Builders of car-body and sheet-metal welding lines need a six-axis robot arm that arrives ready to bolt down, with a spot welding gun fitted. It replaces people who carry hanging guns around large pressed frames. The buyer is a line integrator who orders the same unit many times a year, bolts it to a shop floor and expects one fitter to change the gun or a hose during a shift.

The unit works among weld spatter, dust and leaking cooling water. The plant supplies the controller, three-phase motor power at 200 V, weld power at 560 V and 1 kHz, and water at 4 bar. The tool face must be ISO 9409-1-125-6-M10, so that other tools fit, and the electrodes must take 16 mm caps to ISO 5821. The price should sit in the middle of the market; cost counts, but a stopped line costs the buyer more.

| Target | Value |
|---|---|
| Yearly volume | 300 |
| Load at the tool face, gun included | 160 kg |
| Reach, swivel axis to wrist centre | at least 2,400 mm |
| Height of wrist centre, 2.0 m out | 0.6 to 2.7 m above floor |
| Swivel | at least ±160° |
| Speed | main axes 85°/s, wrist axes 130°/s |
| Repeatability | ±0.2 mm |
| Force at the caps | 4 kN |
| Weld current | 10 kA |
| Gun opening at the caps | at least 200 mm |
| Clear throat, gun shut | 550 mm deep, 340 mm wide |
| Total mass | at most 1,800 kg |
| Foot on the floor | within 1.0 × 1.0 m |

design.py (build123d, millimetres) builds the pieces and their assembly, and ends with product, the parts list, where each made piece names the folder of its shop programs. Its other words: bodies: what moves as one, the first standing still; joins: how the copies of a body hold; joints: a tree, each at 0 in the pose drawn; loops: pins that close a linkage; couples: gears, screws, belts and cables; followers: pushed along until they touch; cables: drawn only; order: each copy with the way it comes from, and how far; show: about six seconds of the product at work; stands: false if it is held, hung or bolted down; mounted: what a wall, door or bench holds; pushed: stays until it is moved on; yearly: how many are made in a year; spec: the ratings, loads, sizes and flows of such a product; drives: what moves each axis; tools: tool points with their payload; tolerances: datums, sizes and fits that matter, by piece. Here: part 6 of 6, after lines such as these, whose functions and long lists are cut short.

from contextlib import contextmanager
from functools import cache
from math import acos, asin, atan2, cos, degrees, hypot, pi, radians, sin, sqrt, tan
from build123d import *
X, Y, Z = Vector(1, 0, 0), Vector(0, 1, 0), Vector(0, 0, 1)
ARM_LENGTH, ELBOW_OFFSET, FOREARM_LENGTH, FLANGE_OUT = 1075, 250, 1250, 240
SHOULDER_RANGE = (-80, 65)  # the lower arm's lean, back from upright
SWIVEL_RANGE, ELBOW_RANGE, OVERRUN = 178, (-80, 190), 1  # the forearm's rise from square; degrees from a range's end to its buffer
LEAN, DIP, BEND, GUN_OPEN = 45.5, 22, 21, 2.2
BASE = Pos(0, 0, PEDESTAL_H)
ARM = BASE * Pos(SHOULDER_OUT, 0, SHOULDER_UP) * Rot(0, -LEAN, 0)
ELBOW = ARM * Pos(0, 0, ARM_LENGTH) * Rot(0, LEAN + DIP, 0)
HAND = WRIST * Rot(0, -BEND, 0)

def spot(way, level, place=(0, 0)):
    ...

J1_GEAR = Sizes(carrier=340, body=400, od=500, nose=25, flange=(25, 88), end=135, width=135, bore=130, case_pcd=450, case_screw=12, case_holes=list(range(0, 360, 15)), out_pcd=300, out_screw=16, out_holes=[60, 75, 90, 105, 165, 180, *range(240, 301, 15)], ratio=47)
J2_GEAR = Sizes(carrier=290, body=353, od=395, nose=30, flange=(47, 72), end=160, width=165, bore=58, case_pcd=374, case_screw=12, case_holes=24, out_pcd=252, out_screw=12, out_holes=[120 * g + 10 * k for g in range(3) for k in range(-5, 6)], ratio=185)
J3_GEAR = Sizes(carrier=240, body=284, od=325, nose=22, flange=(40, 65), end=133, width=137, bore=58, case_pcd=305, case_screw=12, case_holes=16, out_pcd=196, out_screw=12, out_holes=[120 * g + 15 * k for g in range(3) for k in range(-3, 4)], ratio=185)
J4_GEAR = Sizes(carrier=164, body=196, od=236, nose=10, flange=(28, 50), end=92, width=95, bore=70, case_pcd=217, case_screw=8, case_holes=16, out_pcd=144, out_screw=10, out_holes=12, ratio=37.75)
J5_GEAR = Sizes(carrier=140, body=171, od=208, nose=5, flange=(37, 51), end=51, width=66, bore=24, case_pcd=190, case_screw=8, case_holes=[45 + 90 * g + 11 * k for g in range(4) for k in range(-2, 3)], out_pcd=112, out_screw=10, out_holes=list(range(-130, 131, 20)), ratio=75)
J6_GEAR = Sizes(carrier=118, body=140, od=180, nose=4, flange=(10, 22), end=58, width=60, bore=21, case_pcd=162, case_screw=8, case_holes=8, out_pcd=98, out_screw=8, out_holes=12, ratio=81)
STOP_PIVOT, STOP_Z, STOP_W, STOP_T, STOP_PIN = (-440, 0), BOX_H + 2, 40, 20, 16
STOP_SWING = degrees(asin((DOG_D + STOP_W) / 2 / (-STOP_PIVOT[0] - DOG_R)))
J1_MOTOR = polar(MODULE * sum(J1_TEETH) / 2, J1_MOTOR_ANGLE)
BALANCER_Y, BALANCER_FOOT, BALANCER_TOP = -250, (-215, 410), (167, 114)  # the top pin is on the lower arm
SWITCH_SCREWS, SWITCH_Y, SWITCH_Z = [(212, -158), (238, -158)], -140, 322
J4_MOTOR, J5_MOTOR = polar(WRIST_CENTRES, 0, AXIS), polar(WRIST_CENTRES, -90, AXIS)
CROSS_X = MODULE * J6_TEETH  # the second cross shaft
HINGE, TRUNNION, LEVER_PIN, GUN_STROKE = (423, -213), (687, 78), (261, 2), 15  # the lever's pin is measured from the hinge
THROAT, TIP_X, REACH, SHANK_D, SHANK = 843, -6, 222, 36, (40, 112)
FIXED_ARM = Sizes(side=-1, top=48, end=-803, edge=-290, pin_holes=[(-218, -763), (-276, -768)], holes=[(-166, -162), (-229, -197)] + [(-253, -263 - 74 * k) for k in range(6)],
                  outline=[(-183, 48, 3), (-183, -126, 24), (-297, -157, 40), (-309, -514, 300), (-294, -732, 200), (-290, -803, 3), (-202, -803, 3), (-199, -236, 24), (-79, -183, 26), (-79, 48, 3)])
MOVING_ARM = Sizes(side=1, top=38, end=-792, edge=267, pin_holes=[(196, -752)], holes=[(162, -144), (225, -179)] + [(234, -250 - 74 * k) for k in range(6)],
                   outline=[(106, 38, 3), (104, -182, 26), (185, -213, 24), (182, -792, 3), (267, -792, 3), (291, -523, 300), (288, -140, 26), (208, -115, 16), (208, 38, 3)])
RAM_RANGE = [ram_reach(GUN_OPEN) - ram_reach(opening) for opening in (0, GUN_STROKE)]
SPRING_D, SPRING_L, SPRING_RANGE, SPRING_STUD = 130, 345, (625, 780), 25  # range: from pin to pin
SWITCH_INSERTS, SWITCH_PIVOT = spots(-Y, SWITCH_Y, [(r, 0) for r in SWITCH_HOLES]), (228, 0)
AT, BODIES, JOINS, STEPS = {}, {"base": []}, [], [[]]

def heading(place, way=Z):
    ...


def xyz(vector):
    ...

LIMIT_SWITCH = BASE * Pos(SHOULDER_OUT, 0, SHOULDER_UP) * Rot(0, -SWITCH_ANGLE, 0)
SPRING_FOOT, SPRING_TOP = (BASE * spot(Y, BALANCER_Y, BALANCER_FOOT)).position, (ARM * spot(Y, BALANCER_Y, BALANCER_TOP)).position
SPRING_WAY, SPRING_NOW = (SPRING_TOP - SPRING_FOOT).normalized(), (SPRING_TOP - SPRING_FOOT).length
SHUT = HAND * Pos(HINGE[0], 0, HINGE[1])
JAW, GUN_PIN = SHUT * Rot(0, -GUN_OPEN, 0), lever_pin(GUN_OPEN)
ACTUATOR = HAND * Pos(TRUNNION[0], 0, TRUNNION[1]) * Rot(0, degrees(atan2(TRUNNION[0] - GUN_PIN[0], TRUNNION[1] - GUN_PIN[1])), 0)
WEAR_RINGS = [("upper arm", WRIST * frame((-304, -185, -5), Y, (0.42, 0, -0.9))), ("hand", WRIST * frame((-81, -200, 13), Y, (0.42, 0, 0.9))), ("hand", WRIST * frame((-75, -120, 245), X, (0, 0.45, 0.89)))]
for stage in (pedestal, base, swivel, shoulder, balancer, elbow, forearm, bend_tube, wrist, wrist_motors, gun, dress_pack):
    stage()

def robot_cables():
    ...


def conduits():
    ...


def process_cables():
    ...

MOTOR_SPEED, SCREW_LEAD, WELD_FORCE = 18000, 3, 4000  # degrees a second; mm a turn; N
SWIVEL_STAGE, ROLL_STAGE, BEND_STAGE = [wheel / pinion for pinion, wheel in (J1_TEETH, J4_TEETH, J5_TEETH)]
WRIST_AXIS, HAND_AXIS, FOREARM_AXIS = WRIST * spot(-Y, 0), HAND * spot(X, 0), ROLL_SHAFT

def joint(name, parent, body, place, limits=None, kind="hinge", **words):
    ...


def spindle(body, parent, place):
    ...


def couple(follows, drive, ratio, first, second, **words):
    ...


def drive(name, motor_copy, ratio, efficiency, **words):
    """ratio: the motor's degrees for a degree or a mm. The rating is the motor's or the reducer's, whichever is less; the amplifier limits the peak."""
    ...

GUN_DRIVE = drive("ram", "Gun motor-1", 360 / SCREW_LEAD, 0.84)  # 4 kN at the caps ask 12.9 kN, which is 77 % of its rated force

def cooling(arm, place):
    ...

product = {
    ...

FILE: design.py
    "joints": [
        # The controller ends the ranges; just beyond them the swivel meets its stop lever, and shoulder and elbow their buffers
        joint("swivel", "base", "column", BASE, (-SWIVEL_RANGE, SWIVEL_RANGE)),
        joint("shoulder", "column", "lower arm", ARM * spot(Y, 0), [LEAN - lean for lean in SHOULDER_RANGE[::-1]]),
        joint("elbow", "lower arm", "upper arm", ELBOW * spot(-Y, 0), [LEAN + DIP + rise for rise in ELBOW_RANGE]),
        joint("roll", "upper arm", "wrist", FOREARM_AXIS, (-360, 360)),
        joint("bend", "wrist", "hand", WRIST_AXIS, (-128 - BEND, 128 - BEND)),
        joint("flange", "hand", "gun", HAND_AXIS, (-360, 360)),
        joint("gun pivot", "gun", "actuator", ACTUATOR * spot(Y, 0), (-6, 6)),
        joint("ram", "actuator", "ram", ACTUATOR, RAM_RANGE, "slide"),
        joint("jaw", "gun", "jaw", SHUT * spot(-Y, 0), (-GUN_OPEN - 1, GUN_STROKE - GUN_OPEN + 1)),
        joint("spring pivot", "column", "spring rod", BASE * spot(Y, BALANCER_Y, BALANCER_FOOT), (-6, 32)),
        joint("spring", "spring rod", "spring cylinder", AT["Gas spring rod"][0], [length - SPRING_NOW for length in SPRING_RANGE], "slide"),
        joint("switch lever", "column", "switch lever", LIMIT_SWITCH * spot(-Y, SWITCH_Y, SWITCH_PIVOT), (-12, 2)),
        joint("stop lever", "base", "stop lever", BASE * Pos(*STOP_PIVOT), (-STOP_SWING, STOP_SWING)),
        spindle("swivel wheel", "column", BASE),
        spindle("swivel rotor", "column", BASE * Pos(*J1_MOTOR)),
        spindle("shoulder rotor", "column", ARM * spot(Y, 0)),
        spindle("elbow rotor", "upper arm", ELBOW * spot(-Y, 0)),
        spindle("roll shaft", "upper arm", FOREARM_AXIS),
        spindle("roll rotor", "upper arm", ELBOW * spot(X, 0, J4_MOTOR)),
        spindle("bend input", "hand", WRIST_AXIS),
        spindle("bend shaft", "upper arm", FOREARM_AXIS),
        spindle("bend rotor", "upper arm", ELBOW * spot(X, 0, J5_MOTOR)),
        spindle("flange input", "hand", HAND_AXIS),
        spindle("front cross shaft", "hand", HAND * spot(Y, 0, (CROSS_X, 0))),
        spindle("rear cross shaft", "hand", HAND * spot(Y, 0)),
        spindle("flange rotor", "upper arm", FOREARM_AXIS),
        spindle("gun rotor", "actuator", ACTUATOR),
        *[joint(f"wear ring {k}", body, f"wear ring {k}", place, slack=True) for k, (body, place) in enumerate(WEAR_RINGS, 1)],
    ],
    "loops": [{"between": ["spring cylinder", "lower arm"], "at": xyz(SPRING_TOP), "axis": xyz(Y)}, {"between": ["ram", "jaw"], "at": xyz(AT["Rod end ball"][0].position), "axis": xyz(Y)}],
    "followers": [{"joint": "switch lever", "between": ["Switch lever-1", "Dog rail-1"], "toward": 1}, {"joint": "stop lever", "between": ["Stop lever-1", "Column-1"], "pushed": True}],
    "couples": [
        couple("swivel wheel", "swivel", J1_GEAR.ratio, "Swivel reducer input-1", "Swivel reducer carrier-1", unit=True),
        couple("swivel rotor", "swivel wheel", -SWIVEL_STAGE, "Swivel pinion-1", "Swivel wheel-1"),
        couple("shoulder rotor", "shoulder", J2_GEAR.ratio, "Shoulder reducer input-1", "Shoulder reducer carrier-1", unit=True),
        couple("elbow rotor", "elbow", -J3_GEAR.ratio, "Elbow reducer input-1", "Elbow reducer carrier-1", unit=True),
        couple("roll shaft", "roll", J4_GEAR.ratio, "Roll reducer input-1", "Roll reducer carrier-1", unit=True),
        couple("roll rotor", "roll shaft", -ROLL_STAGE, "Roll pinion-1", "Roll wheel-1"),
        couple("bend input", "bend", -J5_GEAR.ratio - 1, "Bend reducer input-1", "Bend reducer carrier-1", unit=True),  # the case is the output, so the input turns once more in it than in the carrier
        couple("bend shaft", "bend input", J5_GEAR.ratio / (J5_GEAR.ratio + 1), "Mitre pinion-1", "Mitre wheel-1"),  # 1 to 1, as seen from the wrist body
        couple("bend rotor", "bend shaft", -BEND_STAGE, "Bend pinion-1", "Bend wheel-1"),
        couple("flange input", "flange", J6_GEAR.ratio, "Flange reducer input-1", "Flange reducer carrier-1", unit=True),
        couple("front cross shaft", "flange input", -1, "Small mitre gear-3", "Small mitre gear-4"),
        couple("rear cross shaft", "front cross shaft", -1, "Cross gear-1", "Cross gear-2"),
        couple("flange rotor", "rear cross shaft", 1, "Small mitre gear-1", "Small mitre gear-2"),
        couple("gun rotor", "ram", -360 / SCREW_LEAD, "Roller screw-1", "Roller nut-1", unit=True),
    ],
    "drives": [
        drive("swivel", "Main motor-1", J1_GEAR.ratio * SWIVEL_STAGE, 0.8),
        drive("shoulder", "Main motor-2", J2_GEAR.ratio, 0.8),  # at full reach the gas spring takes 5.7 of the 11.6 kN m that arm, gun and payload ask
        drive("elbow", "Main motor-3", J3_GEAR.ratio, 0.8),  # the full 160 kg, with the gun among them, ask about 3.6 kN m
        drive("roll", "Wrist motor-1", J4_GEAR.ratio * ROLL_STAGE, 0.8),
        drive("bend", "Wrist motor-2", J5_GEAR.ratio * BEND_STAGE, 0.72, **{"with": "roll"}),
        drive("flange", "Wrist motor-3", J6_GEAR.ratio, 0.72, **{"with": "bend"}),
        GUN_DRIVE,
    ],
    "tools": [{"on": "Tool flange-1", "at": xyz((HAND * Pos(FLANGE_OUT, 0, 0)).position), "payload_kg": 160}],  # the gun is part of this load
    # Supply, from a controller in a cabinet of its own:
    #   Motor power, 3 x 200 V AC from one amplifier an axis: 32 A rated and 80 A peak on 6 mm2 for each main motor, through an 80 A connector
    #     of its own; 14 A and 35 A on 2.5 mm2 for each wrist motor, through the 40 A contacts of the wrist connector. The amplifiers have the fuses.
    #   Earth: a core in each motor's cable, which also earths its link; the connector plate by its earth screw; the base by 16 mm2 from the
    #     weld supply's earth to the bare boss on its foot.
    #   Brakes, 24 V DC 1.5 A each, from the amplifiers' brake outputs, a pair in each motor's cable. The cabinet's stop button opens the
    #     contactors and drops the brakes.
    #   Encoders, 5 V DC 1.2 A and one serial pair an axis, through the signal connector; the battery board backs them up at 3.6 V.
    #   Shoulder limit switch, 24 V DC 0.1 A, to the controller's safety input, through the signal connector.
    #   Gun: 560 V 1 kHz 160 A from the weld inverter on 35 mm2 to the transformer; 3 x 200 V 11 A (28 A peak) and 24 V for its motor and
    #     brake in the orange cable, its encoder in the green one; treated cooling water at 4 bar. They come in at the service plate and run in the conduit.
    #   Weld current, about 10 kA: transformer, bus bar, fixed arm, holder and cap; the work; cap, holder, moving arm, terminal block, shunt.
    "cables": robot_cables() + conduits() + process_cables(),
    "order": STEPS[0],
    "show": [
        {"move": {"swivel": 25, "shoulder": 40, "elbow": 45, "bend": -5, "ram": round(RAM_RANGE[1] - 2)}, "seconds": 1.6},
        {"move": {"ram": round(RAM_RANGE[0] + 0.5, 1)}, "seconds": 0.6},
        {"move": {"ram": 30}, "seconds": 0.4},
        {"move": {"swivel": -30, "shoulder": 55, "elbow": 62, "roll": 25, "bend": -25, "flange": -35}, "seconds": 1.6},
        {"move": {"ram": round(RAM_RANGE[0] + 0.5, 1)}, "seconds": 0.5},
        {"move": {"swivel": 0, "shoulder": 0, "elbow": 0, "roll": 0, "bend": 0, "flange": 0, "ram": 0}, "seconds": 1.6},
    ],
    "tolerances": {"together": [["Side plate", "Spacer block"]]},
    "stands": False,
    "mounted": ["Floor plate-1"],  # by eight M20 floor anchors, which the site supplies
    "spec": {
        "grams": 1530000,
        "volts": 200,
        "mates": [["Tool flange-1", "PCD 125"]],
        "flows": [cooling(FIXED_ARM, SHUT), cooling(MOVING_ARM, JAW)],
        "work": [{"drive": "ram", "by": "motor", "out": "jaw", "travel": GUN_STROKE, "newtons": WELD_FORCE * THROAT, "rated": GUN_DRIVE["rated"]}],
        "loads": [{"on": f"Electrode cap-{k}", "newtons": WELD_FORCE, "way": xyz(heading(place, -Z))} for k, place in enumerate(AT["Electrode cap"], 1)],
    },
}
